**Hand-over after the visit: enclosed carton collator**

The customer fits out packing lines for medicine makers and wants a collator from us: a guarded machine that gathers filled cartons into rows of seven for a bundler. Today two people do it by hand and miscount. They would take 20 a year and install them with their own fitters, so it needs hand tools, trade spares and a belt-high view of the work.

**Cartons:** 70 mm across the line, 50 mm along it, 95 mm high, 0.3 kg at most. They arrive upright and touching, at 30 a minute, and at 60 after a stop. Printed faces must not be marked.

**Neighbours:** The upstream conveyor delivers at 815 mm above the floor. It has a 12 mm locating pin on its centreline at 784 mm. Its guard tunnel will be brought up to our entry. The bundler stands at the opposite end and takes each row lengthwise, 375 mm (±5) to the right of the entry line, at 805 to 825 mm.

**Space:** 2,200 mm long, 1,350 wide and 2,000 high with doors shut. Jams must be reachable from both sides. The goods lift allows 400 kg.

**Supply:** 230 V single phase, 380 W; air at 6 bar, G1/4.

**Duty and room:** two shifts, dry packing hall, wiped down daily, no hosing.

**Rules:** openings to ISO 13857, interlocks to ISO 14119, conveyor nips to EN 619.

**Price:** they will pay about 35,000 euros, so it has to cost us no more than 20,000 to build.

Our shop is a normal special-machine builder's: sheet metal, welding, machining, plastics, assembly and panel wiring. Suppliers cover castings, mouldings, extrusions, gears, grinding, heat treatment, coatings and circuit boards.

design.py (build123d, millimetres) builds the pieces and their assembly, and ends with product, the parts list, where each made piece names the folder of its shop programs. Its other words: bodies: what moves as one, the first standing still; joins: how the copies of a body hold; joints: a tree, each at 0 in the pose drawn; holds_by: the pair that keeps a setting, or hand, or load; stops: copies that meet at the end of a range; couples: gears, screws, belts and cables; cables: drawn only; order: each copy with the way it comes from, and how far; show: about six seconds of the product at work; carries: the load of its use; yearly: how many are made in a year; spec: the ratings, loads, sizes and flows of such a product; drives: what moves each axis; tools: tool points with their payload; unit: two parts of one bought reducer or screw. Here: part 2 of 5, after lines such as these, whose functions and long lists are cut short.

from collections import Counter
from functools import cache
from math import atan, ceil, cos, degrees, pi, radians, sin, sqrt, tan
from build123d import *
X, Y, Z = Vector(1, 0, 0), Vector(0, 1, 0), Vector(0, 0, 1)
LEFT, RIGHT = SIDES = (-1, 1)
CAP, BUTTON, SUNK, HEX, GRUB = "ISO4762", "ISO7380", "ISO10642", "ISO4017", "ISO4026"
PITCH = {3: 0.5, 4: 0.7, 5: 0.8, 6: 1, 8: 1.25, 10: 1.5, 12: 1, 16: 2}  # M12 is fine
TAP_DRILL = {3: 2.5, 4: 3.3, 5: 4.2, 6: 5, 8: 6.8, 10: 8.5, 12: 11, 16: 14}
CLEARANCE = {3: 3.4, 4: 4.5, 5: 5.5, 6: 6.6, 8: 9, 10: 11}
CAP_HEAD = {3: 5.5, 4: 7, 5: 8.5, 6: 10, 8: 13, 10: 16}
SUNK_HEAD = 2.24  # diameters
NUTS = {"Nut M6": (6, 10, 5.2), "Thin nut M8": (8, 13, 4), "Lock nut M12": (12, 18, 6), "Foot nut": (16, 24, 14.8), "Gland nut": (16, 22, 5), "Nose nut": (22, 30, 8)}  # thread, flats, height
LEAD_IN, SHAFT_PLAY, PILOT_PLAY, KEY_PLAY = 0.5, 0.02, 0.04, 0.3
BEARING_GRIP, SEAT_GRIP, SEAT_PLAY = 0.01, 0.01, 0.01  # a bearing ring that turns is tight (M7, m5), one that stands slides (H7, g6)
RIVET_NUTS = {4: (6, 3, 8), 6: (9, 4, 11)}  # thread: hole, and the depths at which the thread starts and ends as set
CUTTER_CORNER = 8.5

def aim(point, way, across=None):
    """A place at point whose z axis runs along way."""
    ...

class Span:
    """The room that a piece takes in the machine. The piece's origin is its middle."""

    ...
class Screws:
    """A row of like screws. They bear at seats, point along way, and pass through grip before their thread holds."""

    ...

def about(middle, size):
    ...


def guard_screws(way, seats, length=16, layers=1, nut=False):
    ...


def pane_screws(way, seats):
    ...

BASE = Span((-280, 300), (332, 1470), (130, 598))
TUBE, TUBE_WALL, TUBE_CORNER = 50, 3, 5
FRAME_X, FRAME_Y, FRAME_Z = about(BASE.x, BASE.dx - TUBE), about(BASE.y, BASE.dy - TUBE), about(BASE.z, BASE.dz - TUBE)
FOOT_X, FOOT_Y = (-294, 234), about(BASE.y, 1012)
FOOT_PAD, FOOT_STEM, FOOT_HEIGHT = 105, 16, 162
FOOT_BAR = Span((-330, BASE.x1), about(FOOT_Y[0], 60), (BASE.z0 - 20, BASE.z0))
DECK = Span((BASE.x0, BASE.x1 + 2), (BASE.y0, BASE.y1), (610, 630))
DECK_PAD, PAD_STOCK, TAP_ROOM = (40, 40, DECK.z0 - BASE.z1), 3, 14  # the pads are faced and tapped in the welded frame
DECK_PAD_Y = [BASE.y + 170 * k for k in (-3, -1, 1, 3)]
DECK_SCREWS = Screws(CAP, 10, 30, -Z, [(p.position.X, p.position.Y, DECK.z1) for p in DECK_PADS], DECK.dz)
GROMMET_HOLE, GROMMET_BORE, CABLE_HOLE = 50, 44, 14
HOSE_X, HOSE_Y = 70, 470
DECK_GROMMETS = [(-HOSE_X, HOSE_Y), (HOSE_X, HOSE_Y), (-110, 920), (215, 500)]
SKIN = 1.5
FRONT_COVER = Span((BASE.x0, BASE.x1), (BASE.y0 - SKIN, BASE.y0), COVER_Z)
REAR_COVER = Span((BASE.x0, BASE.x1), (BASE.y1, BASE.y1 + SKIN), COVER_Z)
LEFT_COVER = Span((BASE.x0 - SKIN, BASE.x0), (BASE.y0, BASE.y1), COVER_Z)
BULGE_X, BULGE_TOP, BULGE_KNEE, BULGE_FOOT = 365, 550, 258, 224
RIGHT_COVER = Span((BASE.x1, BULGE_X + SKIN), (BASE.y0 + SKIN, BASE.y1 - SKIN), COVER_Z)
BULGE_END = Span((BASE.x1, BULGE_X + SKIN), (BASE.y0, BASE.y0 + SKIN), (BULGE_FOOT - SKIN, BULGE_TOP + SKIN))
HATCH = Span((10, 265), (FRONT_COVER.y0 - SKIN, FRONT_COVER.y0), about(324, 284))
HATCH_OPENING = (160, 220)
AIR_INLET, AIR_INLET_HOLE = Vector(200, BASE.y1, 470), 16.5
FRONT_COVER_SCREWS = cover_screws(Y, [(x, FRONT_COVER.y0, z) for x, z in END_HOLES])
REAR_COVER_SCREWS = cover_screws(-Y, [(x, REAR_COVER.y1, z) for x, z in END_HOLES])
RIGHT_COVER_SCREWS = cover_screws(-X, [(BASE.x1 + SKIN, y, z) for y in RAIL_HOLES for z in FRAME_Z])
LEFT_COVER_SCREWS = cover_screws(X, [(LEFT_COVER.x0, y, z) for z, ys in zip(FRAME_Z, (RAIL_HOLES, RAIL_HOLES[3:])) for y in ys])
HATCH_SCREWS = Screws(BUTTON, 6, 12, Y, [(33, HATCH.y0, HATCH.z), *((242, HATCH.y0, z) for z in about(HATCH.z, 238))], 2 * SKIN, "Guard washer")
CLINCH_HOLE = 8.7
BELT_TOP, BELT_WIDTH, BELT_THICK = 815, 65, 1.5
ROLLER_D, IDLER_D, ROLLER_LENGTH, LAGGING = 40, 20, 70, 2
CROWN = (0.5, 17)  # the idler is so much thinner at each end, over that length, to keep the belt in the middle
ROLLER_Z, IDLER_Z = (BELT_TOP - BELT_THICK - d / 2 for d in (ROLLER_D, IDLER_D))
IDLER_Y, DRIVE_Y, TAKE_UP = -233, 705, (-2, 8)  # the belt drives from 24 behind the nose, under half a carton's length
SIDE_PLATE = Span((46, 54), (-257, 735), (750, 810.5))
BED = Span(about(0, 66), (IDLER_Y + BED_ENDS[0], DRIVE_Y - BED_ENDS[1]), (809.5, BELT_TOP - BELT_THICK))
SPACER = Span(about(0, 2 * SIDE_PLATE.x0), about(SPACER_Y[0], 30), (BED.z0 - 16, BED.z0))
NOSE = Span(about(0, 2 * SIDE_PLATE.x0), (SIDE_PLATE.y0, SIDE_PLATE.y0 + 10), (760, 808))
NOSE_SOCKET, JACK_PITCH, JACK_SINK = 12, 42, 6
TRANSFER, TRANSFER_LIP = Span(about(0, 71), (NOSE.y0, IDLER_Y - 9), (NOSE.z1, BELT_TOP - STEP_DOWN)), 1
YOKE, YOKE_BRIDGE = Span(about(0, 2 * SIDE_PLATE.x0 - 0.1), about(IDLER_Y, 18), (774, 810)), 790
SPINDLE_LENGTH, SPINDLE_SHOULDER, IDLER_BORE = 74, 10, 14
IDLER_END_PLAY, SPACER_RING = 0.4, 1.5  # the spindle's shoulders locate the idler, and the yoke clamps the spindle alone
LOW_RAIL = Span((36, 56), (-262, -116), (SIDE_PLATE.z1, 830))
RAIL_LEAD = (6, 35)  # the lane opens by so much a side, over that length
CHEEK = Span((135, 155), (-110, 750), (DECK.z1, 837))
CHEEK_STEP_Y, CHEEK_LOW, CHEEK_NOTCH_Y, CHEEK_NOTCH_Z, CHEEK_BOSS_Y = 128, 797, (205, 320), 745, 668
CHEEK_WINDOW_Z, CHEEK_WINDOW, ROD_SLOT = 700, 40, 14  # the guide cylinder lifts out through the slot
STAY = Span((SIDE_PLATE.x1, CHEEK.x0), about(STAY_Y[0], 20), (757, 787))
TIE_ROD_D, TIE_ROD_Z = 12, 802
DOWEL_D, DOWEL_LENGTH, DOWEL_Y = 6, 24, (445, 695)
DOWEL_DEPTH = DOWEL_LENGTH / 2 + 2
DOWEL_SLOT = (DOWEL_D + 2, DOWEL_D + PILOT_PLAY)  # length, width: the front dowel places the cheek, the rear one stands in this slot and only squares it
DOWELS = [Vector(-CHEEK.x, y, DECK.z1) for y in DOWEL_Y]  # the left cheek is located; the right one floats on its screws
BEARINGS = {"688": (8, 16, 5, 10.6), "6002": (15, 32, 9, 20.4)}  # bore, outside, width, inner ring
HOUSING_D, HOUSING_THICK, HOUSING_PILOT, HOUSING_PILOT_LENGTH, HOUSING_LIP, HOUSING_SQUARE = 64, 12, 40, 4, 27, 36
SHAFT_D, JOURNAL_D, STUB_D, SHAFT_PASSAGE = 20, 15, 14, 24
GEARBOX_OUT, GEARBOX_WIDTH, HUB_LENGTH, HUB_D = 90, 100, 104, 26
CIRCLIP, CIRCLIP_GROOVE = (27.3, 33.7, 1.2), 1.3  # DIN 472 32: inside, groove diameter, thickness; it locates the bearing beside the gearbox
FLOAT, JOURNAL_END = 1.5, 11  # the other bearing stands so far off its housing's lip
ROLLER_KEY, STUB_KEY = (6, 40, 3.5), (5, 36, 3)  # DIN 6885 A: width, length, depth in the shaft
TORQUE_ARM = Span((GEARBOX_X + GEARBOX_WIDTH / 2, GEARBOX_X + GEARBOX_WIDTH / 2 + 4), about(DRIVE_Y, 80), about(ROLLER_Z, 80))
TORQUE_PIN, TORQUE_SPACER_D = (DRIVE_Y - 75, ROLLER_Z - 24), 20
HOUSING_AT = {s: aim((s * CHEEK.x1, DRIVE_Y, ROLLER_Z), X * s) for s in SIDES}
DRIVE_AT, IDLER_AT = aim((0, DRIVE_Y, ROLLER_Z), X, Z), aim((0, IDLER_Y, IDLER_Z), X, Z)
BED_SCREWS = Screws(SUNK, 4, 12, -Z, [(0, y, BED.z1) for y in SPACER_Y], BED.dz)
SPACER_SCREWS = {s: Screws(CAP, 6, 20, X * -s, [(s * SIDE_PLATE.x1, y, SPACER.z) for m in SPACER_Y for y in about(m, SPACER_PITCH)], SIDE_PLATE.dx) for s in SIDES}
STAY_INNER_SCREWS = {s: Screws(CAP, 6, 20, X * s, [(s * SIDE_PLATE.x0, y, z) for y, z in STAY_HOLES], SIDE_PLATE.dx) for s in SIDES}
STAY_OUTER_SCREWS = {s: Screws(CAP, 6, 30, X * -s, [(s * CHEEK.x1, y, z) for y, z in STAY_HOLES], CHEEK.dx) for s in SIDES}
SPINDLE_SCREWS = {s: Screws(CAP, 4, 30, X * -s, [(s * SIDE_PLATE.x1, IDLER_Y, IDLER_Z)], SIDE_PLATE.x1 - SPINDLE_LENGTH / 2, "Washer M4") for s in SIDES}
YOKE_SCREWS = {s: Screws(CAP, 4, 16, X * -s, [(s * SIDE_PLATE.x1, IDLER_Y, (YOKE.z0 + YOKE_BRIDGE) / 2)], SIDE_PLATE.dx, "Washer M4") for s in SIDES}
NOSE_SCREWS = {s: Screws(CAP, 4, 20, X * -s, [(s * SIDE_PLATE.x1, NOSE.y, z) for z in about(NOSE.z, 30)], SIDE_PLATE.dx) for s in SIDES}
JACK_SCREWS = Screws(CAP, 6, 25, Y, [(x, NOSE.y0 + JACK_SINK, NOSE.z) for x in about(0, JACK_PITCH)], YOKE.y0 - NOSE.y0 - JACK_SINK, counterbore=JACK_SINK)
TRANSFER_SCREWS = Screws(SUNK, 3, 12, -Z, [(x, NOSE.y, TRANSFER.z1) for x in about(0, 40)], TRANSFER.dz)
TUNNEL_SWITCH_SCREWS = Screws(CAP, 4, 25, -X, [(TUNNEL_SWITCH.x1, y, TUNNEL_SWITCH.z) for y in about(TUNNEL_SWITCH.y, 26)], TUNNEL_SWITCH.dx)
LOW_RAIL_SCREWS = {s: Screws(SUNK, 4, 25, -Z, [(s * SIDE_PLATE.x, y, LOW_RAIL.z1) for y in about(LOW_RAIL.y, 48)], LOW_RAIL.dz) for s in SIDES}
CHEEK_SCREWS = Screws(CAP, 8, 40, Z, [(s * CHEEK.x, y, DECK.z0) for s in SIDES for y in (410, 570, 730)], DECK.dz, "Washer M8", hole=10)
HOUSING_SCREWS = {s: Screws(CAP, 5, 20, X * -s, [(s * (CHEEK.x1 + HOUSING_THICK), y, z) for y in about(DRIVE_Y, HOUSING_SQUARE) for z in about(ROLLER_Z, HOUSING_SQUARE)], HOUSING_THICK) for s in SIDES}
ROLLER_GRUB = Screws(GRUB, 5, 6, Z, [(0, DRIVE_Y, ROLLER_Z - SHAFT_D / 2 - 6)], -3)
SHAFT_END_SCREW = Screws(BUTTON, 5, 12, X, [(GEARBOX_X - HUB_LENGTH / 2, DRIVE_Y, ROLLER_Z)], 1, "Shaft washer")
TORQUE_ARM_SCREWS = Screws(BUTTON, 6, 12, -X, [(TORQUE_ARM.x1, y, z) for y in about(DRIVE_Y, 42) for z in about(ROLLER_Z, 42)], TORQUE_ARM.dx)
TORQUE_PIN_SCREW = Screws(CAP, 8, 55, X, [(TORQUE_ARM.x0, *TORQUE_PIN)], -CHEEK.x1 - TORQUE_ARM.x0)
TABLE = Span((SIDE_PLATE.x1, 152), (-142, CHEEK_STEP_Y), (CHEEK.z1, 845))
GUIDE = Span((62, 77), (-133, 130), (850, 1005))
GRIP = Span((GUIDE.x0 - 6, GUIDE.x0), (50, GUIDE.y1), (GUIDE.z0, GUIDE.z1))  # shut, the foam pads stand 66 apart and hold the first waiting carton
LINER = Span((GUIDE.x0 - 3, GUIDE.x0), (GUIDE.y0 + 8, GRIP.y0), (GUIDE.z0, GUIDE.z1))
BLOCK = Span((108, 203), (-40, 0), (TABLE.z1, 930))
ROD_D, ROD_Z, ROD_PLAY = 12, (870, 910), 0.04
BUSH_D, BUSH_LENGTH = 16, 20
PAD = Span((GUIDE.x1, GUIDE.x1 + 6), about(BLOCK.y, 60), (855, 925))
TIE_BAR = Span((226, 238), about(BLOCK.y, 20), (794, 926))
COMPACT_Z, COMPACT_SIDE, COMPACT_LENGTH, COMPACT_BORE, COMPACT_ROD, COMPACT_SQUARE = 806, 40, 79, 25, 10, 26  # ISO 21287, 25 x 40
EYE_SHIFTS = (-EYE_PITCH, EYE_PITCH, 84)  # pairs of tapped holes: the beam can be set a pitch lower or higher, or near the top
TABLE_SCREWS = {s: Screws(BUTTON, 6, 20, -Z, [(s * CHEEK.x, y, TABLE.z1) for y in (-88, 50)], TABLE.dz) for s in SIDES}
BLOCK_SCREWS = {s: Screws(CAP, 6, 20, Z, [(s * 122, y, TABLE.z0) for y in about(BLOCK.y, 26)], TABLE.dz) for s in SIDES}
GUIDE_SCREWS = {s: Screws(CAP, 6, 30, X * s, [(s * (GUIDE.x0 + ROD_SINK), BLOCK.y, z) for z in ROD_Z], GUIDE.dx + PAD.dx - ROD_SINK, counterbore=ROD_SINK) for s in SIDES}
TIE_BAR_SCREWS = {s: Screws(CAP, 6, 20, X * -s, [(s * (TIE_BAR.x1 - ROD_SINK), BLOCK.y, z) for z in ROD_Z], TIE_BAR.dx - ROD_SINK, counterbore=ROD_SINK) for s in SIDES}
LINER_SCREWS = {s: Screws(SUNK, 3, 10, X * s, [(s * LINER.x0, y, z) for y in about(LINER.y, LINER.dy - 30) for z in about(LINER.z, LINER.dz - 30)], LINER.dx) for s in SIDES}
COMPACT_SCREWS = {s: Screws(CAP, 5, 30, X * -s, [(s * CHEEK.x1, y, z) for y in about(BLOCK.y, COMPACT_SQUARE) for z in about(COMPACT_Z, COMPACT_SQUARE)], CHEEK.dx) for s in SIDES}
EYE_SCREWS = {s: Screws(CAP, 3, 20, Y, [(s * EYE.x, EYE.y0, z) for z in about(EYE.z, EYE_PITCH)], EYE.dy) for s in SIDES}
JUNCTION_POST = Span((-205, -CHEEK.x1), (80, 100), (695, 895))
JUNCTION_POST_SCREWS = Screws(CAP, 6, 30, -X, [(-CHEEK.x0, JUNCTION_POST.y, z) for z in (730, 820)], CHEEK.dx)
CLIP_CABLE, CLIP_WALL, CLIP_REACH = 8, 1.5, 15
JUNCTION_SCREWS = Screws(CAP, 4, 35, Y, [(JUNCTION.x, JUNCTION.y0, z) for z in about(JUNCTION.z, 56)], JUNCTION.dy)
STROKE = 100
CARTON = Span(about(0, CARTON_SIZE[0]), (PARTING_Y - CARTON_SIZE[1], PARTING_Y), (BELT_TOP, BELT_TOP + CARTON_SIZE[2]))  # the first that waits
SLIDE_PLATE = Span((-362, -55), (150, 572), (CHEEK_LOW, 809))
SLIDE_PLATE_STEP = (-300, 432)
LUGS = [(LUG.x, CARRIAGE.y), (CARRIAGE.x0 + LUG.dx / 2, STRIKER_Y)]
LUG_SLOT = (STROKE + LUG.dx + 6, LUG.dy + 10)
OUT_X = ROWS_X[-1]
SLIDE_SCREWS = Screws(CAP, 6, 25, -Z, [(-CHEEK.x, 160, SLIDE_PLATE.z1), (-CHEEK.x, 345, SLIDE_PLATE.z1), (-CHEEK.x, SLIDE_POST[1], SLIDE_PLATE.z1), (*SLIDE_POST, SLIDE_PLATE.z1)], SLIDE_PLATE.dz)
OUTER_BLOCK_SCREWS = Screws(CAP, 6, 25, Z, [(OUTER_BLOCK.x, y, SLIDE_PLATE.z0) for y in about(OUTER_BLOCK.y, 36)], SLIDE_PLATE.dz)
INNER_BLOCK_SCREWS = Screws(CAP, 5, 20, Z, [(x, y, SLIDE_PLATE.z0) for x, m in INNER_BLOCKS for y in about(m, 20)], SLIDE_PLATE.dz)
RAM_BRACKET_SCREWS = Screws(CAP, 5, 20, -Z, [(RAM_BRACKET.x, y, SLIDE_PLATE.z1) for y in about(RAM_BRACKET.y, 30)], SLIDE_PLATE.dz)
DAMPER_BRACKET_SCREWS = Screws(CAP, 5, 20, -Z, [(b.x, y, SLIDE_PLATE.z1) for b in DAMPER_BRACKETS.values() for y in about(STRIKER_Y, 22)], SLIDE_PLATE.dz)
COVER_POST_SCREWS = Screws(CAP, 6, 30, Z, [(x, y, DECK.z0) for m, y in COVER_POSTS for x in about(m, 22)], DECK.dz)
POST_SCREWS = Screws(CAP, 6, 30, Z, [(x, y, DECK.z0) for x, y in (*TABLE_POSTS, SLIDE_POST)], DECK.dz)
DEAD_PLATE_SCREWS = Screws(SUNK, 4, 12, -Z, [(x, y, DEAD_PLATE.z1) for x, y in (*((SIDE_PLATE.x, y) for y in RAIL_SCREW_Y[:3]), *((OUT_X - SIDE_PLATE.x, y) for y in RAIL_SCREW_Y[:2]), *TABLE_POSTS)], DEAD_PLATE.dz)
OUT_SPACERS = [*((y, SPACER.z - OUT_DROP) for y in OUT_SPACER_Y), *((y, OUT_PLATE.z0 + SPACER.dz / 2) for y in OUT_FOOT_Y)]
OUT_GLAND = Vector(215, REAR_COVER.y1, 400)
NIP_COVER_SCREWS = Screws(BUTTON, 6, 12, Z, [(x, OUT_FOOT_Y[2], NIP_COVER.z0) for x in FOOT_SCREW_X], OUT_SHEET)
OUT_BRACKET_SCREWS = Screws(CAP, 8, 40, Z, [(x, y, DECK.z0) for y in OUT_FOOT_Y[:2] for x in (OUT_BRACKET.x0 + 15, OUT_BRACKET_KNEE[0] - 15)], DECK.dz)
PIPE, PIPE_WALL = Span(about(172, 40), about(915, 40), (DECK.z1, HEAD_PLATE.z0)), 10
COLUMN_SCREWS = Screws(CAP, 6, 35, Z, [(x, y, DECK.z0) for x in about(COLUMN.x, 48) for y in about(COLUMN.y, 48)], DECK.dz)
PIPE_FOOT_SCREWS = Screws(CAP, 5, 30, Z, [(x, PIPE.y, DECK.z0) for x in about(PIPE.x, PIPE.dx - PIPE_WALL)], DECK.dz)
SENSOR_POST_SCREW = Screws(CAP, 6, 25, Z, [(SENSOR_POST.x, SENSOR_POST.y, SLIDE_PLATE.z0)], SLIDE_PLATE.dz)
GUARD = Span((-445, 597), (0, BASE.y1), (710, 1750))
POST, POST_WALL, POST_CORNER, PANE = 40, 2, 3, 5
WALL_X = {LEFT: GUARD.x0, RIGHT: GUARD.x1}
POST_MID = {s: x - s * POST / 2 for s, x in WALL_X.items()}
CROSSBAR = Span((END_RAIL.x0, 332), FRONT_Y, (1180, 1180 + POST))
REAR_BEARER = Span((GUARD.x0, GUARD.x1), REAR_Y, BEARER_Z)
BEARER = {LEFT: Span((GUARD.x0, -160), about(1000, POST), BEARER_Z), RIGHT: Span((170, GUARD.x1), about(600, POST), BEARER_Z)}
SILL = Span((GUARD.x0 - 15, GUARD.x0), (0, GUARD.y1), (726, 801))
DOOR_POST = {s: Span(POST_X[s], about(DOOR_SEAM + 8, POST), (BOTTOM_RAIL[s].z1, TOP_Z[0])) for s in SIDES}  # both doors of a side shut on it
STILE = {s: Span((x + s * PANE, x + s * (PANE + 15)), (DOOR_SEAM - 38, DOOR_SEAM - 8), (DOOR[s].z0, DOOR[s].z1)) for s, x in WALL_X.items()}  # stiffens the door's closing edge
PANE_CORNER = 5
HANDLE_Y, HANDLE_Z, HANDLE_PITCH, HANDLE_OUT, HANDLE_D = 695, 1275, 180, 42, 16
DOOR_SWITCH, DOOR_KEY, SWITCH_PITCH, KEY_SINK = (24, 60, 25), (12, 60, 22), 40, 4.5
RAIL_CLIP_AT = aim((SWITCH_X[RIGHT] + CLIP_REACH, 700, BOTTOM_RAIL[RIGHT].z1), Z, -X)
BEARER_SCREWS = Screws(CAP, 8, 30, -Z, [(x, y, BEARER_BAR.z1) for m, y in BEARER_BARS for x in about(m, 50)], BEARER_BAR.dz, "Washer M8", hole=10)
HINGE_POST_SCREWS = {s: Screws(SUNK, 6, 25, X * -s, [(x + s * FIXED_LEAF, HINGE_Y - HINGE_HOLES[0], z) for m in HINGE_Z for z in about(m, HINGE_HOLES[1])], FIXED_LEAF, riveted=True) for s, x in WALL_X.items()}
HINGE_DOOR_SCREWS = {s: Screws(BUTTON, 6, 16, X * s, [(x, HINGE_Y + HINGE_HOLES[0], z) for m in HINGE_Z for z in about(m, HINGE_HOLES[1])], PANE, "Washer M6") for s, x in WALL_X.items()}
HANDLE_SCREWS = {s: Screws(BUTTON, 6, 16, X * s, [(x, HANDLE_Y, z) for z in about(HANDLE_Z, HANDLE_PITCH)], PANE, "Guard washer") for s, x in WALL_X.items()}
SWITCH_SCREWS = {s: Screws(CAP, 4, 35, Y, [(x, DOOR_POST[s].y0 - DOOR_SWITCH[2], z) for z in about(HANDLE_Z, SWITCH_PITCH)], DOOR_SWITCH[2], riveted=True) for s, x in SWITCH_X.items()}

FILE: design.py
# ISO 14119: the magnet's screws go from inside into blind holes of the stile, and the switch covers their heads while the door is shut
KEY_SCREWS = {s: Screws(CAP, 4, 20, X * s, [(x - s * (DOOR_KEY[0] - KEY_SINK), DOOR_POST[s].y0 - DOOR_SWITCH[2] + DOOR_KEY[2] / 2, z) for z in about(HANDLE_Z, SWITCH_PITCH)], DOOR_KEY[0] - KEY_SINK + PANE,
                        counterbore=KEY_SINK) for s, x in WALL_X.items()}
STILE_SCREWS = {s: guard_screws(X * s, [(x, STILE[s].y, z) for span in (280, DOOR_POST[s].dz - 60) for z in about(DOOR_POST[s].z, span)]) for s, x in WALL_X.items()}
REAR_HINGE_POST_SCREWS, REAR_HINGE_DOOR_SCREWS = ({s: rows[s].mirrored(GUARD.y) for s in SIDES} for rows in (HINGE_POST_SCREWS, HINGE_DOOR_SCREWS))
REAR_HANDLE_SCREWS, REAR_SWITCH_SCREWS, REAR_KEY_SCREWS, REAR_STILE_SCREWS = ({s: rows[s].mirrored(DOOR_POST[s].y) for s in SIDES} for rows in (HANDLE_SCREWS, SWITCH_SCREWS, KEY_SCREWS, STILE_SCREWS))
RAIL_CLIP_SCREW = Screws(BUTTON, 6, 16, -Z, [RAIL_CLIP_AT.position + Z * CLIP_WALL], CLIP_WALL, riveted=True)

# ---------------------------------------------------------------- hood
HOOD = Span((CROSSBAR.x0, CROSSBAR.x1 + PANE), (-253, 58), (605, 1160))
HOOD_TOP = Span((HOOD.x0, HOOD.x1), (HOOD.y0, HOOD.y1), (HOOD.z1 - PANE, HOOD.z1))
HOOD_FRONT = Span((HOOD.x0, HOOD.x1), (HOOD.y0, HOOD.y0 + PANE), (HOOD.z0, HOOD_TOP.z0))
HOOD_SIDE = {s: Span((x, x - s * PANE), (HOOD_FRONT.y1, HOOD.y1), (660, HOOD_TOP.z0)) for s, x in ((LEFT, HOOD.x0), (RIGHT, HOOD.x1))}
TRAY = Span((HOOD.x0 + PANE, HOOD.x1 - PANE), (HOOD_FRONT.y1, HOOD.y1), (HOOD.z0, GUARD.z0 - 2))
VENT_D, VENT_PITCH, VENT_COUNT, VENT_Y = 22, (52, 55), (14, 4), -132
MOUTH = Span(about(0, 130), (HOOD.y0, HOOD_FRONT.y1), (742, LOW_RAIL.z1 + 6))  # round the conveyor's nose
MOUTH_TOP = Span(about(0, CARTON.dx + 14), (MOUTH.y0, MOUTH.y1), (BELT_TOP, CARTON.z1 + 6))  # round the cartons; the tunnel of the conveyor upstream closes on both
STRIP = (394, 15, 25)
STRIPS = {way: Span(about(0, STRIP[0]), (HOOD_FRONT.y1, HOOD_FRONT.y1 + STRIP[1]), (z, z - way * STRIP[2])) for way, z in ((1, HOOD_TOP.z0), (-1, HOOD.z0 + PANE))}
STRIP_SCREWS = {way: guard_screws(Z * -way, [(165 * k, STRIPS[way].y, z) for k in (-1, 0, 1)]) for way, z in ((1, HOOD.z1), (-1, HOOD.z0))}
HOOD_FRONT_SCREWS = Screws(BUTTON, 4, 12, Y, [(x, HOOD.y0, b.z) for b in STRIPS.values() for x in about(0, 170)], PANE, "Washer M4")
TRAY_SCREWS = {s: guard_screws(X * -s, [(x, y, 682) for y in ys], 20, 2, True) for s, x, ys in ((LEFT, HOOD.x0, (-204, -22)), (RIGHT, HOOD.x1, (-204, 22)))}
HOOD_POST_SCREWS = {LEFT: Screws(BUTTON, 6, 20, -X, [(HOOD.x0 + PANE, POST / 2, z) for z in (730, 1120)], PANE, "Washer M6", riveted=True), RIGHT: Screws(BUTTON, 6, 20, -X, [(HOOD.x1, POST / 2, z) for z in (780, 1120)], PANE, "Washer M6", riveted=True)}

# ---------------------------------------------------------------- clear floors that shut the guard from below
FLOOR_GAP = 2
FRONT_FLOOR = Span((TRAY.x0 + FLOOR_GAP, DECK.x1 - FLOOR_GAP), (HOOD.y1 + FLOOR_GAP, DECK.y0 - 8), (DECK.z1 - PANE, DECK.z1))
LEFT_FLOOR = Span((SILL.x0 + FLOOR_GAP, DECK.x0 - 8), (934, GUARD.y1), (DECK.z1 - PANE, SILL.z0 - FLOOR_GAP))
RIGHT_FLOORS = [Span((DECK.x1, GUARD.x1), (y0 + FLOOR_GAP, y1 - FLOOR_GAP), (HOOD.z0, GUARD.z0)) for y0, y1 in ((HOOD.y1, BEARER[RIGHT].y0), (BEARER[RIGHT].y1, REAR_BEARER.y0))]
FRONT_FLOOR_SCREWS = guard_screws(Z, [(s * CHEEK.x, y, FRONT_FLOOR.z0) for s in SIDES for y in about(FRONT_FLOOR.y, 210)])
LEFT_FLOOR_SCREWS = pane_screws(Z, [(x, b.y, LEFT_FLOOR.z0) for b in (BEARER[LEFT], REAR_BEARER) for x in about(LEFT_FLOOR.x + 10, 90)])
RIGHT_FLOOR_SCREWS = pane_screws(Z, [(POST_MID[RIGHT], y, GUARD.z0 - PANE) for f in RIGHT_FLOORS for y in (f.y, *about(f.y, f.dy - 80))])
DECK_EDGE_SCREWS = guard_screws(-X, [(DECK.x1 + PANE, y, DECK.z) for y in (356, 540, 660, 1025, 1390)])

# ---------------------------------------------------------------- control cabinet
CABINET, CABINET_SHEET = Span((-503, BASE.x0), (120, 930), (325, 710)), 2
INSIDE_Y = (CABINET.y0 + CABINET_SHEET, CABINET.y1 - CABINET_SHEET)
DESK, DESK_SLOPE = Span((-522, -462), INSIDE_Y, (722, 797)), 15
DESK_LOW = DESK.z1 - DESK.dx * tan(radians(DESK_SLOPE))
DESK_UP = Vector(-sin(radians(DESK_SLOPE)), 0, cos(radians(DESK_SLOPE)))
DESK_WINDOWS, DESK_WINDOW_WIDTH = [(200, 350), (435, 880)], 34
FASCIA, FASCIA_AT = (54, 794, 2), Pos(DESK.x, DESK.y, (DESK.z1 + DESK_LOW) / 2) * Rot(0, -DESK_SLOPE, 0)


def on_desk(y, height=FASCIA[2]):
    return FASCIA_AT * Pos(0, y - DESK.y, height)


CABINET_FRONT = Span((CABINET.x0, CABINET.x0 + 3), INSIDE_Y, (CABINET.z0, DESK.z0))
CABINET_OPENING = (756, 357)
CABINET_END = Span((DESK.x0, CABINET.x1), (CABINET.y0, INSIDE_Y[0]), (CABINET.z0, DESK.z1))
LID = Span((CABINET.x0 - 15 - SKIN, CABINET.x0), (CABINET.y0 + 3, CABINET.y1 - 3), (CABINET.z0 + 5, DESK.z0 - 2))
GLAND_HOLE, BUTTON_HOLE = 16.5, 22.5
SPARE_HOLES = [(-482, 386), (-454, 386), (-468, 358)]
MAINS_ENTRY = Vector(-440, CABINET.y1, 380)
PLUG_AT = aim((MAINS_ENTRY.X, 1380, 18), Y)
GLAND_X, GLAND_Y = -345, (168, 140, 235, 610, 850)
GLANDS = [*(Pos(GLAND_X, y, CABINET.z1) for y in GLAND_Y), aim(MAINS_ENTRY, Y)]
CABINET_WAYS = [Vector(CABINET.x1, 830, z) for z in (490, 410)]  # signals, motor
KEYPAD_Y, KEYPAD, KEYPAD_TAIL = 275, (44, 220, 2), (16, 30)
STOP_Y, RED_Y, GREEN_Y = 470, (570, 630), (690, 750, 810)
ISOLATOR_Y, ISOLATOR_Z, ISOLATOR_DEPTH, ISOLATOR_FOOT, ISOLATOR_SHAFT = 200, 660, 44, 4, 6
ISOLATOR_AT = aim((LID.x0, ISOLATOR_Y, ISOLATOR_Z), -X)
BACKPLATE = Span((CABINET.x1 - CABINET_SHEET - 10.2, CABINET.x1 - CABINET_SHEET - 5.2), (152, 798), (362, 688))
STUDS = [(y, z) for y in about(BACKPLATE.y, BACKPLATE.dy - 24) for z in about(BACKPLATE.z, BACKPLATE.dz - 24)]
DIN_RAILS, DIN_WIDTH, DIN_HEIGHT = [(410, 605, 420), (410, 412, 420), (710, 555, 160)], 35, 7.5  # EN 60715: y, z, length
DUCT, DUCT_Y, DUCT_Z = (420, 40, 60), DIN_RAILS[0][0], 500
GEAR = {  # rail, y, width, height, depth
    "Breaker": [(0, 260, 36, 85, 70), (0, 298, 36, 85, 70)], "Contactor": [(0, 350, 45, 78, 85), (0, 398, 45, 78, 85)],
    "Inverter": [(2, 670, 70, 140, 130), (2, 750, 70, 140, 130)], "Power supply": [(0, 560, 40, 125, 115)],
    "Safety relay": [(1, 250, 22.5, 100, 115)], "PLC": [(1, 350, 130, 100, 75)], "Terminal row": [(1, 520, 150, 52, 48)],
}


def on_backplate(y, z, out=0):
    return aim((BACKPLATE.x0 - out, y, z), -X, -Y)


BOARD, BOARD_HOLE, BOARD_PILLAR = (90, 60, 1.6), 3.2, 10
BOARD_AT = on_backplate(690, 402, BOARD_PILLAR)
BOARD_SUPPLY, BOARD_CHANNELS, BOARD_TERMINAL_Y = -26, (-13, 0, 13, 26), 23
BOARD_HOLES = [(x, y) for x in about(0, 80) for y in about(0, 50)]
# The cabinet hangs on two rows of screws, each close to a fold of its shell and clear of the backplate: cleats on the deck above, a rail of the frame below
CLEAT, CLEAT_WALL, CLEAT_Y, CLEAT_Z = (50, 30, 75), 6, (350, 560, 770), 696
CLEATS = [Pos(DECK.x0, y, DECK.z1) for y in CLEAT_Y]
CABINET_RAIL, CABINET_RAIL_WALL, CABINET_RAIL_CORNER = Span((BASE.x0, BASE.x0 + 30), (BASE.y0 + TUBE, BASE.y1 - TUBE), about(352, 30)), 2, 3
CLEAT_FOOT_SCREWS = Screws(CAP, 8, 25, -Z, [(DECK.x0 + 30, y, DECK.z1 + CLEAT_WALL) for y in CLEAT_Y], CLEAT_WALL, "Washer M8", hole=10)
CLEAT_SCREWS = Screws(BUTTON, 6, 12, X, [(CABINET.x1 - CABINET_SHEET, y, CLEAT_Z) for y in CLEAT_Y], CABINET_SHEET, "Washer M6", hole=7.5)
CABINET_SCREWS = Screws(BUTTON, 6, 16, X, [(CABINET.x1 - CABINET_SHEET, y + 60, CABINET_RAIL.z) for y in CLEAT_Y], CABINET_SHEET, "Washer M6", hole=7.5, riveted=True)
LID_SCREWS = Screws(BUTTON, 6, 10, X, [(LID.x0, y, z) for y in about(CABINET.y, 776) for z in about(LID.z, 290)], SKIN)
FASCIA_SCREWS = Screws(BUTTON, 4, 10, -DESK_UP, [on_desk(y).position for y in (145, 410, 905)], FASCIA[2], riveted=True)
DIN_SCREWS = Screws(BUTTON, 5, 8, X, [(BACKPLATE.x0 - 1, y, z) for m, z, length in DIN_RAILS for y in about(m, length - 24)], 1)
DUCT_SCREWS = Screws(BUTTON, 5, 8, X, [(BACKPLATE.x0 - 2, y, DUCT_Z) for y in about(DUCT_Y, DUCT[0] - 60)], 2)
ISOLATOR_SCREWS = Screws(BUTTON, 4, 10, X, [(BACKPLATE.x0 - ISOLATOR_FOOT, ISOLATOR_Y, z) for z in about(ISOLATOR_Z, 38)], ISOLATOR_FOOT)
EARTH_STUDS, EARTH_XY, TAG_THICK, TAG_BARREL = [(875, 360), (875, 450)], (-200, 410), 1, (12, 0, 10)  # paint and anodising are masked there
COVER_STUD, NUT_HEIGHT = aim((LID.x0, 860, 450), X), NUTS["Nut M6"][2]
EARTH_TAGS = [*(aim((BACKPLATE.x1, y, z), -X) for y, z in EARTH_STUDS), aim((*EARTH_XY, FOOT_BAR.z1), Z), aim((*EARTH_XY, DECK.z0), -Z), COVER_STUD * Pos(0, 0, SKIN + NUT_HEIGHT)]
FRAME_EARTH_SCREW = Screws(CAP, 6, 12, -Z, [(*EARTH_XY, FOOT_BAR.z1 + TAG_THICK)], TAG_THICK)
DECK_EARTH_SCREW = Screws(CAP, 6, 12, Z, [(*EARTH_XY, DECK.z0 - TAG_THICK)], TAG_THICK)
BOARD_SCREWS = Screws(BUTTON, 3, 6, X, [(BOARD_AT * Pos(x, y, BOARD[2])).position for x, y in BOARD_HOLES], BOARD[2], hole=BOARD_HOLE)

# ---------------------------------------------------------------- air set
AIR_BRACKET, AIR_SHEET = Span((-110, 200), (1330, 1380), (420, DECK.z0)), 3
VALVES = Span((-95, -5), (AIR_BRACKET.y0 - 60, AIR_BRACKET.y0), (450, 550))
VALVE_X, VALVE_Z = (-78, -50, -22), (520, 495)
AIR_SET = Span((60, 160), (AIR_BRACKET.y0 + AIR_SHEET, AIR_BRACKET.y0 + AIR_SHEET + 50), about(AIR_INLET.Z, 50))
AIR_WAY, AIR_WINDOW = Vector(28, AIR_SET.y0, AIR_SET.z), (125, 190)  # a hand reaches valve, regulator and bowl through the rear cover
AIR_BRACKET_SCREWS = Screws(BUTTON, 6, 16, Z, [(x, AIR_BRACKET.y1 - 18, DECK.z0 - AIR_SHEET) for x in about(AIR_BRACKET.x, 270)], AIR_SHEET)
VALVE_SCREWS = Screws(BUTTON, 5, 12, -Y, [(x, AIR_BRACKET.y0 + AIR_SHEET, VALVES.z) for x in about(VALVES.x, 70)], AIR_SHEET)
AIR_SET_SCREWS = Screws(BUTTON, 5, 12, Y, [(x, AIR_BRACKET.y0, AIR_SET.z) for x in about(AIR_SET.x, 70)], AIR_SHEET)


# ================================================================ features
def bore(at, point, way, d, depth):
    """A hole from a point of the machine along way, in the piece that stands at `at`."""
    with Locations(at.inverse() * aim(point, way)):
        Cylinder(d / 2, depth, align=(Align.CENTER, Align.CENTER, Align.MIN), mode=Mode.SUBTRACT)


def countersink(at, point, way, d, hole):
    with Locations(at.inverse() * aim(point, way)):
        Cone(d / 2, hole / 2 - 0.1, (d - hole) / 2 + 0.1, align=(Align.CENTER, Align.CENTER, Align.MIN), mode=Mode.SUBTRACT)


def seat_bore(at, point, way, d, depth):
    """A through bore with a lead-in at each end."""
    bore(at, point, way, d, depth)
    countersink(at, point, way, d + 2 * LEAD_IN, d)
    countersink(at, Vector(point) + way * depth, -way, d + 2 * LEAD_IN, d)


def clearance_holes(at, *rows, beyond=0):
    for row in rows:
        for seat in row.seats:
            bore(at, seat, row.way, row.hole, row.grip + beyond)
            if row.kind == SUNK:
                countersink(at, seat, row.way, SUNK_HEAD * row.d, row.hole)
            if row.counterbore:
                bore(at, seat, -row.way, CAP_HEAD[row.d] + 1, row.counterbore)


def tapped_holes(at, *rows, through=0):
    """Blind threads with room for the tap, or threads through that thickness."""
    for row in rows:
        for seat in row.seats:
            mouth = seat + row.way * row.grip
            bore(at, mouth, row.way, row.d, through or row.thread_depth)
            if not through:
                bore(at, mouth, row.way, TAP_DRILL[row.d], row.thread_depth + ceil(3 * PITCH[row.d]))


def rivet_holes(at, *rows, wall):
    for row in rows:
        hole = RIVET_NUTS[row.d][0]
        for seat in row.seats:
            bore(at, seat + row.way * row.grip, row.way, hole, wall)
            countersink(at, seat + row.way * row.grip, row.way, hole + 2 * LEAD_IN, hole)


def disc(d, z0, z1, mode=Mode.ADD):
    with Locations((0, 0, (z0 + z1) / 2)):
        Cylinder(d / 2, abs(z1 - z0), mode=mode)


def brick(xs, ys, zs, mode=Mode.ADD):
    room = Span(xs, ys, zs)
    with Locations(room.at):
        Box(*room.size, mode=mode)


def hexagon(flats, z0, z1, mode=Mode.ADD):
    with BuildSketch(Plane.XY.offset(z0), mode=Mode.PRIVATE) as section:
        RegularPolygon(flats / 2, 6, major_radius=False)
    extrude(section.sketch, z1 - z0, mode=mode)


def outline(points, corner=0):
    with BuildSketch(mode=Mode.PRIVATE) as shape:
        Polygon(*points, align=None)
        if corner:
            fillet(shape.vertices(), corner)
    return shape.sketch


def plate(room, plane, points=None, corner=0):
    """A flat piece that fills its room, or follows an outline in the machine's coordinates."""
    (u0, u1), (v0, v1), thick = {(0, 0, 1): ((room.x0, room.x1), (room.y0, room.y1), room.dz), (0, -1, 0): ((room.x0, room.x1), (room.z0, room.z1), room.dy),
                                 (1, 0, 0): ((room.y0, room.y1), (room.z0, room.z1), room.dx)}[tuple(round(c) for c in plane.z_dir)]
    extrude(room.plane(plane) * outline(points or [(u0, v0), (u1, v0), (u1, v1), (u0, v1)], corner), thick / 2, both=True)


def window(plane, middle, size, corner, depth=30):
    (u0, u1), (v0, v1) = about(middle[0], size[0]), about(middle[1], size[1])
    extrude(plane * outline([(u0, v0), (u1, v0), (u1, v1), (u0, v1)], corner), depth, both=True, mode=Mode.SUBTRACT)


def folded(points, thick):
    """The section of a bent sheet that lies to the left of the points; the inside radius is one thickness."""
    near = [Vector(p) for p in points]
    ways = [(b - a).normalized() for a, b in zip(near, near[1:])]
    pairs = list(zip([ways[0], *ways], [*ways, ways[-1]]))
    far = [p + Z.cross(a + b) * (thick / (1 + a.dot(b))) for p, (a, b) in zip(near, pairs)]
    with BuildSketch(mode=Mode.PRIVATE) as section:
        Polygon(*near, *far[::-1], align=None)
        for p, q, (a, b) in list(zip(near, far, pairs))[1:-1]:
            for corner, radius in zip((q, p) if a.cross(b).Z > 0 else (p, q), (thick, 2 * thick)):
                fillet(section.vertices().sort_by_distance(corner)[0], radius)
    return section.sketch


def hollow_section(size, wall, corner):
    """A length of rectangular tube along the longest of the three sizes."""
    along = size.index(max(size))
    across = [s for k, s in enumerate(size) if k != along]
    with BuildSketch((Plane.YZ, Plane.XZ, Plane.XY)[along], mode=Mode.PRIVATE) as section:
        RectangleRounded(*across, corner)
        RectangleRounded(across[0] - 2 * wall, across[1] - 2 * wall, corner - wall, mode=Mode.SUBTRACT)
    extrude(section.sketch, max(size) / 2, both=True)


def end_edges(part):
    rims = part.edges().filter_by(GeomType.CIRCLE).group_by(Axis.Z)
    return rims[0] + rims[-1]


def tapped_rod(d, length, at, *rows):
    with BuildPart() as rod:
        disc(d, 0, length)
        chamfer(end_edges(rod), LEAD_IN)
        tapped_holes(at, *rows)
    return rod.part


def guard_tube(room, *rows):
    with BuildPart() as tube:
        hollow_section(room.size, POST_WALL, POST_CORNER)
        rivet_holes(room.at, *rows, wall=POST_WALL)
    return tube.part


def flat_piece(room, plane, *rows, corner=PANE_CORNER):
    with BuildPart() as piece:
        plate(room, plane, corner=corner)
        clearance_holes(room.at, *rows)
    return piece.part


# ================================================================ base
def make_frame_rail():
    with BuildPart() as rail:
        hollow_section((TUBE, BASE.dy, TUBE), TUBE_WALL, TUBE_CORNER)
        rivet_holes(Pos(FRAME_X[1], BASE.y, FRAME_Z[0]), RIGHT_COVER_SCREWS, wall=TUBE_WALL)
        for y in DECK_PAD_Y:  # the pads' tap runs out here; the lower rails lie with these holes down, as drains
            bore(Pos(), (0, y - BASE.y, TUBE / 2), -Z, TAP_ROOM, TUBE_WALL)
    return rail.part


def make_frame_cross_rail():
    with BuildPart() as rail:
        hollow_section((BASE.dx - 2 * TUBE, TUBE, TUBE), TUBE_WALL, TUBE_CORNER)
        rivet_holes(Pos(BASE.x, FRAME_Y[0], FRAME_Z[0]), FRONT_COVER_SCREWS, wall=TUBE_WALL)
    return rail.part


def make_frame_leg():
    with BuildPart() as leg:
        hollow_section((TUBE, TUBE, BASE.dz - 2 * TUBE), TUBE_WALL, TUBE_CORNER)
        bore(Pos(), (0, TUBE / 2, 0), -Y, 4.5, TUBE_WALL)  # vent for welding
    return leg.part


def make_cabinet_rail():
    with BuildPart() as rail:
        hollow_section(CABINET_RAIL.size, CABINET_RAIL_WALL, CABINET_RAIL_CORNER)
        rivet_holes(CABINET_RAIL.at, CABINET_SCREWS, wall=CABINET_RAIL_WALL)
    return rail.part


def make_cleat():
    foot, width, height = CLEAT
    with BuildPart() as cleat:
        brick((0, foot), about(0, width), (0, CLEAT_WALL))
        brick((0, CLEAT_WALL), about(0, width), (0, height))
        clearance_holes(CLEATS[0], CLEAT_FOOT_SCREWS)
        tapped_holes(CLEATS[0], CLEAT_SCREWS, through=CLEAT_WALL)
    return cleat.part


def make_foot_bar():
    with BuildPart() as bar:
        Box(*FOOT_BAR.size)
        for x in FOOT_X:
            bore(FOOT_BAR.at, (x, FOOT_BAR.y, FOOT_BAR.z0), Z, FOOT_STEM, FOOT_BAR.dz)
        tapped_holes(FOOT_BAR.at, FRAME_EARTH_SCREW, through=FOOT_BAR.dz)
    return bar.part


def make_deck_pad():
    with BuildPart() as pad:
        Box(*DECK_PAD)
        Hole(DECK_SCREWS.d / 2)
    return pad.part


def make_deck():
    with BuildPart() as deck:
        plate(DECK, Plane.XY, corner=10)
        clearance_holes(DECK.at, DECK_SCREWS, CHEEK_SCREWS, POST_SCREWS, COVER_POST_SCREWS, COLUMN_SCREWS, PIPE_FOOT_SCREWS, OUT_BRACKET_SCREWS)
        tapped_holes(DECK.at, BEARER_SCREWS, CLEAT_FOOT_SCREWS, AIR_BRACKET_SCREWS, DECK_EARTH_SCREW, through=DECK.dz)
        tapped_holes(DECK.at, DECK_EDGE_SCREWS)
        for dowel in DOWELS:
            bore(DECK.at, dowel, -Z, DOWEL_D, DOWEL_DEPTH)
            countersink(DECK.at, dowel, -Z, DOWEL_D + 2 * LEAD_IN, DOWEL_D)
        for x, y in DECK_GROMMETS:
            bore(DECK.at, (x, y, DECK.z0), Z, GROMMET_HOLE, DECK.dz)
        bore(DECK.at, (PIPE.x, PIPE.y, DECK.z0), Z, CABLE_HOLE, DECK.dz)
    return deck.part


def make_front_cover():
    with BuildPart() as cover:
        plate(FRONT_COVER, Plane.XZ, corner=3)
        window(FRONT_COVER.plane(Plane.XZ), (HATCH.x, HATCH.z), HATCH_OPENING, 10)
        clearance_holes(FRONT_COVER.at, FRONT_COVER_SCREWS)
        for seat in HATCH_SCREWS.seats:
            bore(FRONT_COVER.at, seat, Y, CLINCH_HOLE, 2 * SKIN)
    return cover.part


def make_hatch():
    return flat_piece(HATCH, Plane.XZ, HATCH_SCREWS)


def make_rear_cover():
    with BuildPart() as cover:
        plate(REAR_COVER, Plane.XZ, corner=3)
        clearance_holes(REAR_COVER.at, REAR_COVER_SCREWS)
        window(REAR_COVER.plane(Plane.XZ), (AIR_SET.x, AIR_SET.z0), AIR_WINDOW, 15)
        bore(REAR_COVER.at, AIR_INLET, Y, AIR_INLET_HOLE, SKIN)
        bore(REAR_COVER.at, OUT_GLAND, -Y, GLAND_HOLE, SKIN)
    return cover.part


def make_left_cover():
    c, y, z = LEFT_COVER, CABINET.y1 + 3, CABINET.z0 - 3
    with BuildPart() as cover:
        plate(c, Plane.YZ, [(c.y0, c.z0), (c.y1, c.z0), (c.y1, c.z1), (y, c.z1), (y, z), (c.y0, z)], 3)
        clearance_holes(c.at, LEFT_COVER_SCREWS)
    return cover.part


def make_right_cover():
    c = RIGHT_COVER
    with BuildPart() as cover:
        section = folded([(c.x0, c.z1), (c.x0, BULGE_TOP), (BULGE_X, BULGE_TOP), (BULGE_X, BULGE_KNEE), (c.x0, BULGE_FOOT), (c.x0, c.z0)], SKIN)
        extrude(c.plane(Plane.XZ) * section, c.dy / 2, both=True)
        clearance_holes(c.at, RIGHT_COVER_SCREWS)
    return cover.part


def make_right_cover_end():
    e = BULGE_END
    with BuildPart() as end:
        plate(e, Plane.XZ, [(e.x0, e.z0), (e.x1, BULGE_KNEE - 1), (e.x1, e.z1), (e.x0, e.z1)], 2)
    return end.part


# ================================================================ conveyor
def make_cheek():
    c, (n0, n1) = CHEEK, CHEEK_NOTCH_Y
    hollows = [(CHEEK_BOSS_Y, CHEEK_LOW), (n1, CHEEK_NOTCH_Z), (n0, CHEEK_NOTCH_Z), (CHEEK_STEP_Y, CHEEK_LOW)]
    with BuildPart() as cheek:
        with BuildSketch(c.plane(Plane.YZ)) as side:
            Polygon((c.y0, c.z0), (c.y1, c.z0), (c.y1, c.z1), (CHEEK_BOSS_Y, c.z1), hollows[0], (n1, CHEEK_LOW), hollows[1], hollows[2],
                    (n0, CHEEK_LOW), hollows[3], (CHEEK_STEP_Y, c.z1), (c.y0, c.z1), align=None)
            fillet([side.vertices().sort_by_distance((*p, 0))[0] for p in hollows], CUTTER_CORNER)
            with Locations((BLOCK.y, c.z1)):
                SlotCenterToCenter(2 * (c.z1 - COMPACT_Z), ROD_SLOT, rotation=90, mode=Mode.SUBTRACT)
        extrude(amount=c.dx / 2, both=True)
        seat_bore(c.at, (c.x0, DRIVE_Y, ROLLER_Z), X, HOUSING_PILOT, c.dx)
        seat_bore(c.at, (c.x0, HOSE_Y, CHEEK_WINDOW_Z), X, CHEEK_WINDOW + 4, c.dx)
        clearance_holes(c.at, STAY_OUTER_SCREWS[RIGHT], COMPACT_SCREWS[RIGHT])
        clearance_holes(c.on(LEFT), JUNCTION_POST_SCREWS)
        tapped_holes(c.on(LEFT), HOUSING_SCREWS[LEFT], TORQUE_PIN_SCREW, through=c.dx)
        tapped_holes(c.on(LEFT), TABLE_SCREWS[LEFT], SLIDE_SCREWS, CHEEK_SCREWS, FRONT_FLOOR_SCREWS)
        front, rear = ((c.x, y, c.z0) for y in DOWEL_Y)
        bore(c.at, front, Z, DOWEL_D, DOWEL_DEPTH)
        countersink(c.at, front, Z, DOWEL_D + 2 * LEAD_IN, DOWEL_D)
        with BuildSketch(c.at.inverse() * aim(rear, Z, Y)):
            SlotOverall(*DOWEL_SLOT)
        extrude(amount=DOWEL_DEPTH, mode=Mode.SUBTRACT)
        chamfer(cheek.edges(Select.LAST).group_by(Axis.Z)[0], LEAD_IN)
    return cheek.part


def take_up_slots(room, *rows):
    with BuildSketch(room.plane(Plane.YZ), mode=Mode.PRIVATE) as slots:
        with Locations(*((seat.Y + sum(TAKE_UP) / 2, seat.Z) for row in rows for seat in row.seats)):
            SlotCenterToCenter(TAKE_UP[1] - TAKE_UP[0], rows[0].hole)
    extrude(slots.sketch, room.dx, both=True, mode=Mode.SUBTRACT)

def make_side_plate():
    p = SIDE_PLATE
    with BuildPart() as side:
        Box(*p.size)
        take_up_slots(p, SPINDLE_SCREWS[RIGHT], YOKE_SCREWS[RIGHT])
        bore(p.at, (p.x0, DRIVE_Y, ROLLER_Z), X, SHAFT_PASSAGE, p.dx)
        clearance_holes(p.at, SPACER_SCREWS[RIGHT], STAY_INNER_SCREWS[RIGHT], NOSE_SCREWS[RIGHT])
        tapped_holes(p.at, LOW_RAIL_SCREWS[RIGHT], DEAD_PLATE_SCREWS)
        tapped_holes(p.on(LEFT), TUNNEL_SWITCH_SCREWS, through=p.dx)
    return side.part


def make_bed_spacer():
    with BuildPart() as spacer:
        Box(*SPACER.size)
        tapped_holes(SPACER.at, *SPACER_SCREWS.values(), BED_SCREWS)
        tapped_holes(Pos(OUT_X, *OUT_SPACERS[-1]), NIP_COVER_SCREWS, through=SPACER.dz)  # used where it serves as a foot of the outfeed
    return spacer.part


def make_slider_bed():
    return flat_piece(BED, Plane.XY, BED_SCREWS, corner=3)


def make_stay():
    with BuildPart() as stay:
        Box(*STAY.size)
        tapped_holes(STAY.at, STAY_INNER_SCREWS[RIGHT], STAY_OUTER_SCREWS[RIGHT])
    return stay.part


def make_tie_rod():
    return tapped_rod(TIE_ROD_D, STAY.dx, aim((STAY.x0, STAY.y, TIE_ROD_Z), X), STAY_INNER_SCREWS[RIGHT], STAY_OUTER_SCREWS[RIGHT])


def make_nose_block():
    with BuildPart() as nose:
        Box(*NOSE.size)
        seat_bore(NOSE.at, (0, NOSE.y0, NOSE.z), Y, NOSE_SOCKET, NOSE.dy)  # takes the pin of the conveyor upstream
        clearance_holes(NOSE.at, JACK_SCREWS)
        tapped_holes(NOSE.at, *NOSE_SCREWS.values(), TRANSFER_SCREWS)
    return nose.part


def make_transfer_plate():
    t, lip = TRANSFER, TRANSFER_LIP
    with BuildPart() as bridge:
        plate(t, Plane.YZ, [(t.y0, t.z0), (NOSE.y1, t.z0), (t.y1, t.z1 - lip), (t.y1, t.z1), (t.y0 + lip, t.z1), (t.y0, t.z1 - lip)])
        clearance_holes(t.at, TRANSFER_SCREWS)
    return bridge.part


def make_yoke():
    y, inner = YOKE, SPINDLE_LENGTH / 2
    with BuildPart() as yoke:
        with BuildSketch(y.plane(Plane.XZ)) as fork:
            Polygon((y.x0, y.z0), (y.x1, y.z0), (y.x1, y.z1), (inner, y.z1), (inner, YOKE_BRIDGE), (-inner, YOKE_BRIDGE), (-inner, y.z1), (y.x0, y.z1), align=None)
            fillet(fork.vertices().group_by(Axis.Y)[1], 6.5)
        extrude(amount=y.dy / 2, both=True)
        clearance_holes(y.at, *SPINDLE_SCREWS.values())
        tapped_holes(y.at, *YOKE_SCREWS.values())
        tapped_holes(y.at, JACK_SCREWS, through=y.dy)
    return yoke.part


def make_low_rail():
    r, (flare, run) = LOW_RAIL, RAIL_LEAD
    with BuildPart() as rail:
        plate(r, Plane.XY, [(r.x0 + flare, r.y0), (r.x1, r.y0), (r.x1, r.y1), (r.x0 + flare, r.y1), (r.x0, r.y1 - run), (r.x0, r.y0 + run)])
        clearance_holes(r.at, LOW_RAIL_SCREWS[RIGHT])
    return rail.part


def make_idler():
    _, outside, width, _ = BEARINGS["688"]
    with BuildPart() as idler:
        Cylinder(IDLER_D / 2, ROLLER_LENGTH - 2 * CROWN[1])
        with Locations(*(aim((0, 0, end * (ROLLER_LENGTH - CROWN[1]) / 2), Z * end) for end in SIDES)):
            Cone(IDLER_D / 2, (IDLER_D - CROWN[0]) / 2, CROWN[1])
        Hole(IDLER_BORE / 2)
        for end in SIDES:
            disc(outside - BEARING_GRIP, end * ROLLER_LENGTH / 2, end * (ROLLER_LENGTH / 2 - width), Mode.SUBTRACT)
        chamfer(end_edges(idler), LEAD_IN)
    return idler.part


def make_idler_spindle():
    seat, _, width, _ = BEARINGS["688"]
    with BuildPart() as spindle:
        Cylinder((seat - SEAT_PLAY) / 2, SPINDLE_LENGTH)
        Cylinder(SPINDLE_SHOULDER / 2, ROLLER_LENGTH - 2 * width - IDLER_END_PLAY)
        chamfer(end_edges(spindle), LEAD_IN)
        tapped_holes(IDLER_AT, *SPINDLE_SCREWS.values())
    return spindle.part


def shaft_steps(half):
    """End, three shoulders and end of a roller shaft whose housings sit at -half and half."""
    gearbox = -half - GEARBOX_OUT
    return gearbox - HUB_LENGTH / 2 + 1, gearbox + HUB_LENGTH / 2, -half, half - FLOAT, half + JOURNAL_END


def roller_shaft(half, at, end_screw):
    steps = shaft_steps(half)
    with BuildPart() as shaft:
        for d, z0, z1 in zip((STUB_D - SHAFT_PLAY, JOURNAL_D + SEAT_GRIP, SHAFT_D - SHAFT_PLAY, JOURNAL_D + SEAT_GRIP), steps, steps[1:]):
            disc(d, z0, z1)
        chamfer(end_edges(shaft), LEAD_IN)
        for d, z, (width, length, depth) in ((SHAFT_D, 0, ROLLER_KEY), (STUB_D, -half - GEARBOX_OUT, STUB_KEY)):
            with BuildSketch(Plane((d / 2 - depth, 0, z), x_dir=Z, z_dir=X)):
                SlotOverall(length, width)
            extrude(amount=depth, mode=Mode.SUBTRACT)
        tapped_holes(at, end_screw)
    return shaft.part


def make_drive_shaft():
    return roller_shaft(CHEEK.x1, DRIVE_AT, SHAFT_END_SCREW)


def make_drive_roller():
    width, _, depth = ROLLER_KEY
    with BuildPart() as roller:
        Cylinder(ROLLER_D / 2 - LAGGING, ROLLER_LENGTH)
        Hole(SHAFT_D / 2)
        chamfer(end_edges(roller), LEAD_IN)
        brick((0, SHAFT_D / 2 + width - depth + KEY_PLAY), about(0, width), about(0, ROLLER_LENGTH), Mode.SUBTRACT)
        tapped_holes(DRIVE_AT, ROLLER_GRUB, through=12)
    return roller.part


def make_bearing_housing():
    _, outside, width, _ = BEARINGS["6002"]
    with BuildPart() as housing:
        disc(HOUSING_D, 0, HOUSING_THICK)
        disc(HOUSING_PILOT - PILOT_PLAY, -HOUSING_PILOT_LENGTH, 0)
        Hole(HOUSING_LIP / 2)
        disc(outside, -HOUSING_PILOT_LENGTH, width, Mode.SUBTRACT)
        disc(CIRCLIP[1], -CIRCLIP_GROOVE, 0, Mode.SUBTRACT)
        chamfer(end_edges(housing), LEAD_IN)
        clearance_holes(HOUSING_AT[RIGHT], HOUSING_SCREWS[RIGHT])
    return housing.part


def make_torque_arm():
    a, pin = TORQUE_ARM, Vector(TORQUE_PIN)
    with BuildPart() as arm:
        with BuildSketch(a.plane(Plane.YZ)):
            SlotCenterPoint((pin + Vector(a.y, a.z)) / 2, pin, 28)
            with Locations((a.y, a.z)):
                Circle(a.dy / 2)
                Circle(HUB_D / 2 + 4, mode=Mode.SUBTRACT)
        extrude(amount=a.dx / 2, both=True)
        clearance_holes(a.at, TORQUE_ARM_SCREWS, TORQUE_PIN_SCREW)
    return arm.part


def make_torque_spacer():
    with BuildPart() as spacer:
        disc(TORQUE_SPACER_D, 0, -CHEEK.x1 - TORQUE_ARM.x1)
        chamfer(end_edges(spacer), LEAD_IN)
        Hole(TORQUE_PIN_SCREW.hole / 2)
    return spacer.part


# ================================================================ guides
def make_table():
    return flat_piece(TABLE, Plane.XY, TABLE_SCREWS[RIGHT], BLOCK_SCREWS[RIGHT], corner=2)


def make_guide_block():
    with BuildPart() as block:
        Box(*BLOCK.size)
        for z in ROD_Z:
            seat_bore(BLOCK.at, (BLOCK.x0, BLOCK.y, z), X, BUSH_D, BLOCK.dx)
        tapped_holes(BLOCK.at, BLOCK_SCREWS[RIGHT])
    return block.part


def make_right_guide():
    with BuildPart() as guide:
        Box(*GUIDE.size)
        clearance_holes(GUIDE.at, GUIDE_SCREWS[RIGHT])
        tapped_holes(GUIDE.at, LINER_SCREWS[RIGHT])
        for shift in EYE_SHIFTS:
            tapped_holes(Pos(0, 0, -shift) * GUIDE.at, EYE_SCREWS[RIGHT])
    return guide.part


def make_left_guide():
    right = make_right_guide()
    with BuildPart() as guide:
        mirror(right, Plane.YZ)
    return guide.part


def make_guide_liner():
    return flat_piece(LINER, Plane.YZ, LINER_SCREWS[RIGHT], corner=2)


def make_grip_pad():
    return flat_piece(GRIP, Plane.YZ, corner=2)


def make_guide_pad():
    with BuildPart() as pad:
        Box(*PAD.size)
        clearance_holes(PAD.at, GUIDE_SCREWS[RIGHT])
    return pad.part


def make_guide_rod():
    return tapped_rod(ROD_D - ROD_PLAY, TIE_BAR.x0 - PAD.x1, aim((PAD.x1, BLOCK.y, ROD_Z[0]), X), GUIDE_SCREWS[RIGHT], TIE_BAR_SCREWS[RIGHT])


def make_tie_bar():
    with BuildPart() as bar:
        Box(*TIE_BAR.size)
        clearance_holes(TIE_BAR.at, TIE_BAR_SCREWS[RIGHT])
        bore(TIE_BAR.at, (TIE_BAR.x0, BLOCK.y, COMPACT_Z), X, CLEARANCE[8], TIE_BAR.dx)
    return bar.part


def make_junction_post():
    with BuildPart() as post:
        Box(*JUNCTION_POST.size)
        tapped_holes(JUNCTION_POST.at, JUNCTION_POST_SCREWS, JUNCTION_SCREWS)
    return post.part


# ================================================================ cross slide
def make_slide_plate():
    p, (x, y) = SLIDE_PLATE, SLIDE_PLATE_STEP
    with BuildPart() as slide:
        with BuildSketch(p.plane(Plane.XY)) as top:
            Polygon((p.x0, p.y0), (p.x1, p.y0), (p.x1, y), (x, y), (x, p.y1), (p.x0, p.y1), align=None)
            fillet(top.vertices().sort_by_distance((x, y, 0))[0], CUTTER_CORNER)
            with Locations(*((u + STROKE / 2, v) for u, v in LUGS)):
                RectangleRounded(*LUG_SLOT, 6.5, mode=Mode.SUBTRACT)
        extrude(amount=p.dz / 2, both=True)
        clearance_holes(p.at, SLIDE_SCREWS, OUTER_BLOCK_SCREWS, INNER_BLOCK_SCREWS, RAM_BRACKET_SCREWS, DAMPER_BRACKET_SCREWS, SENSOR_POST_SCREW)
    return slide.part
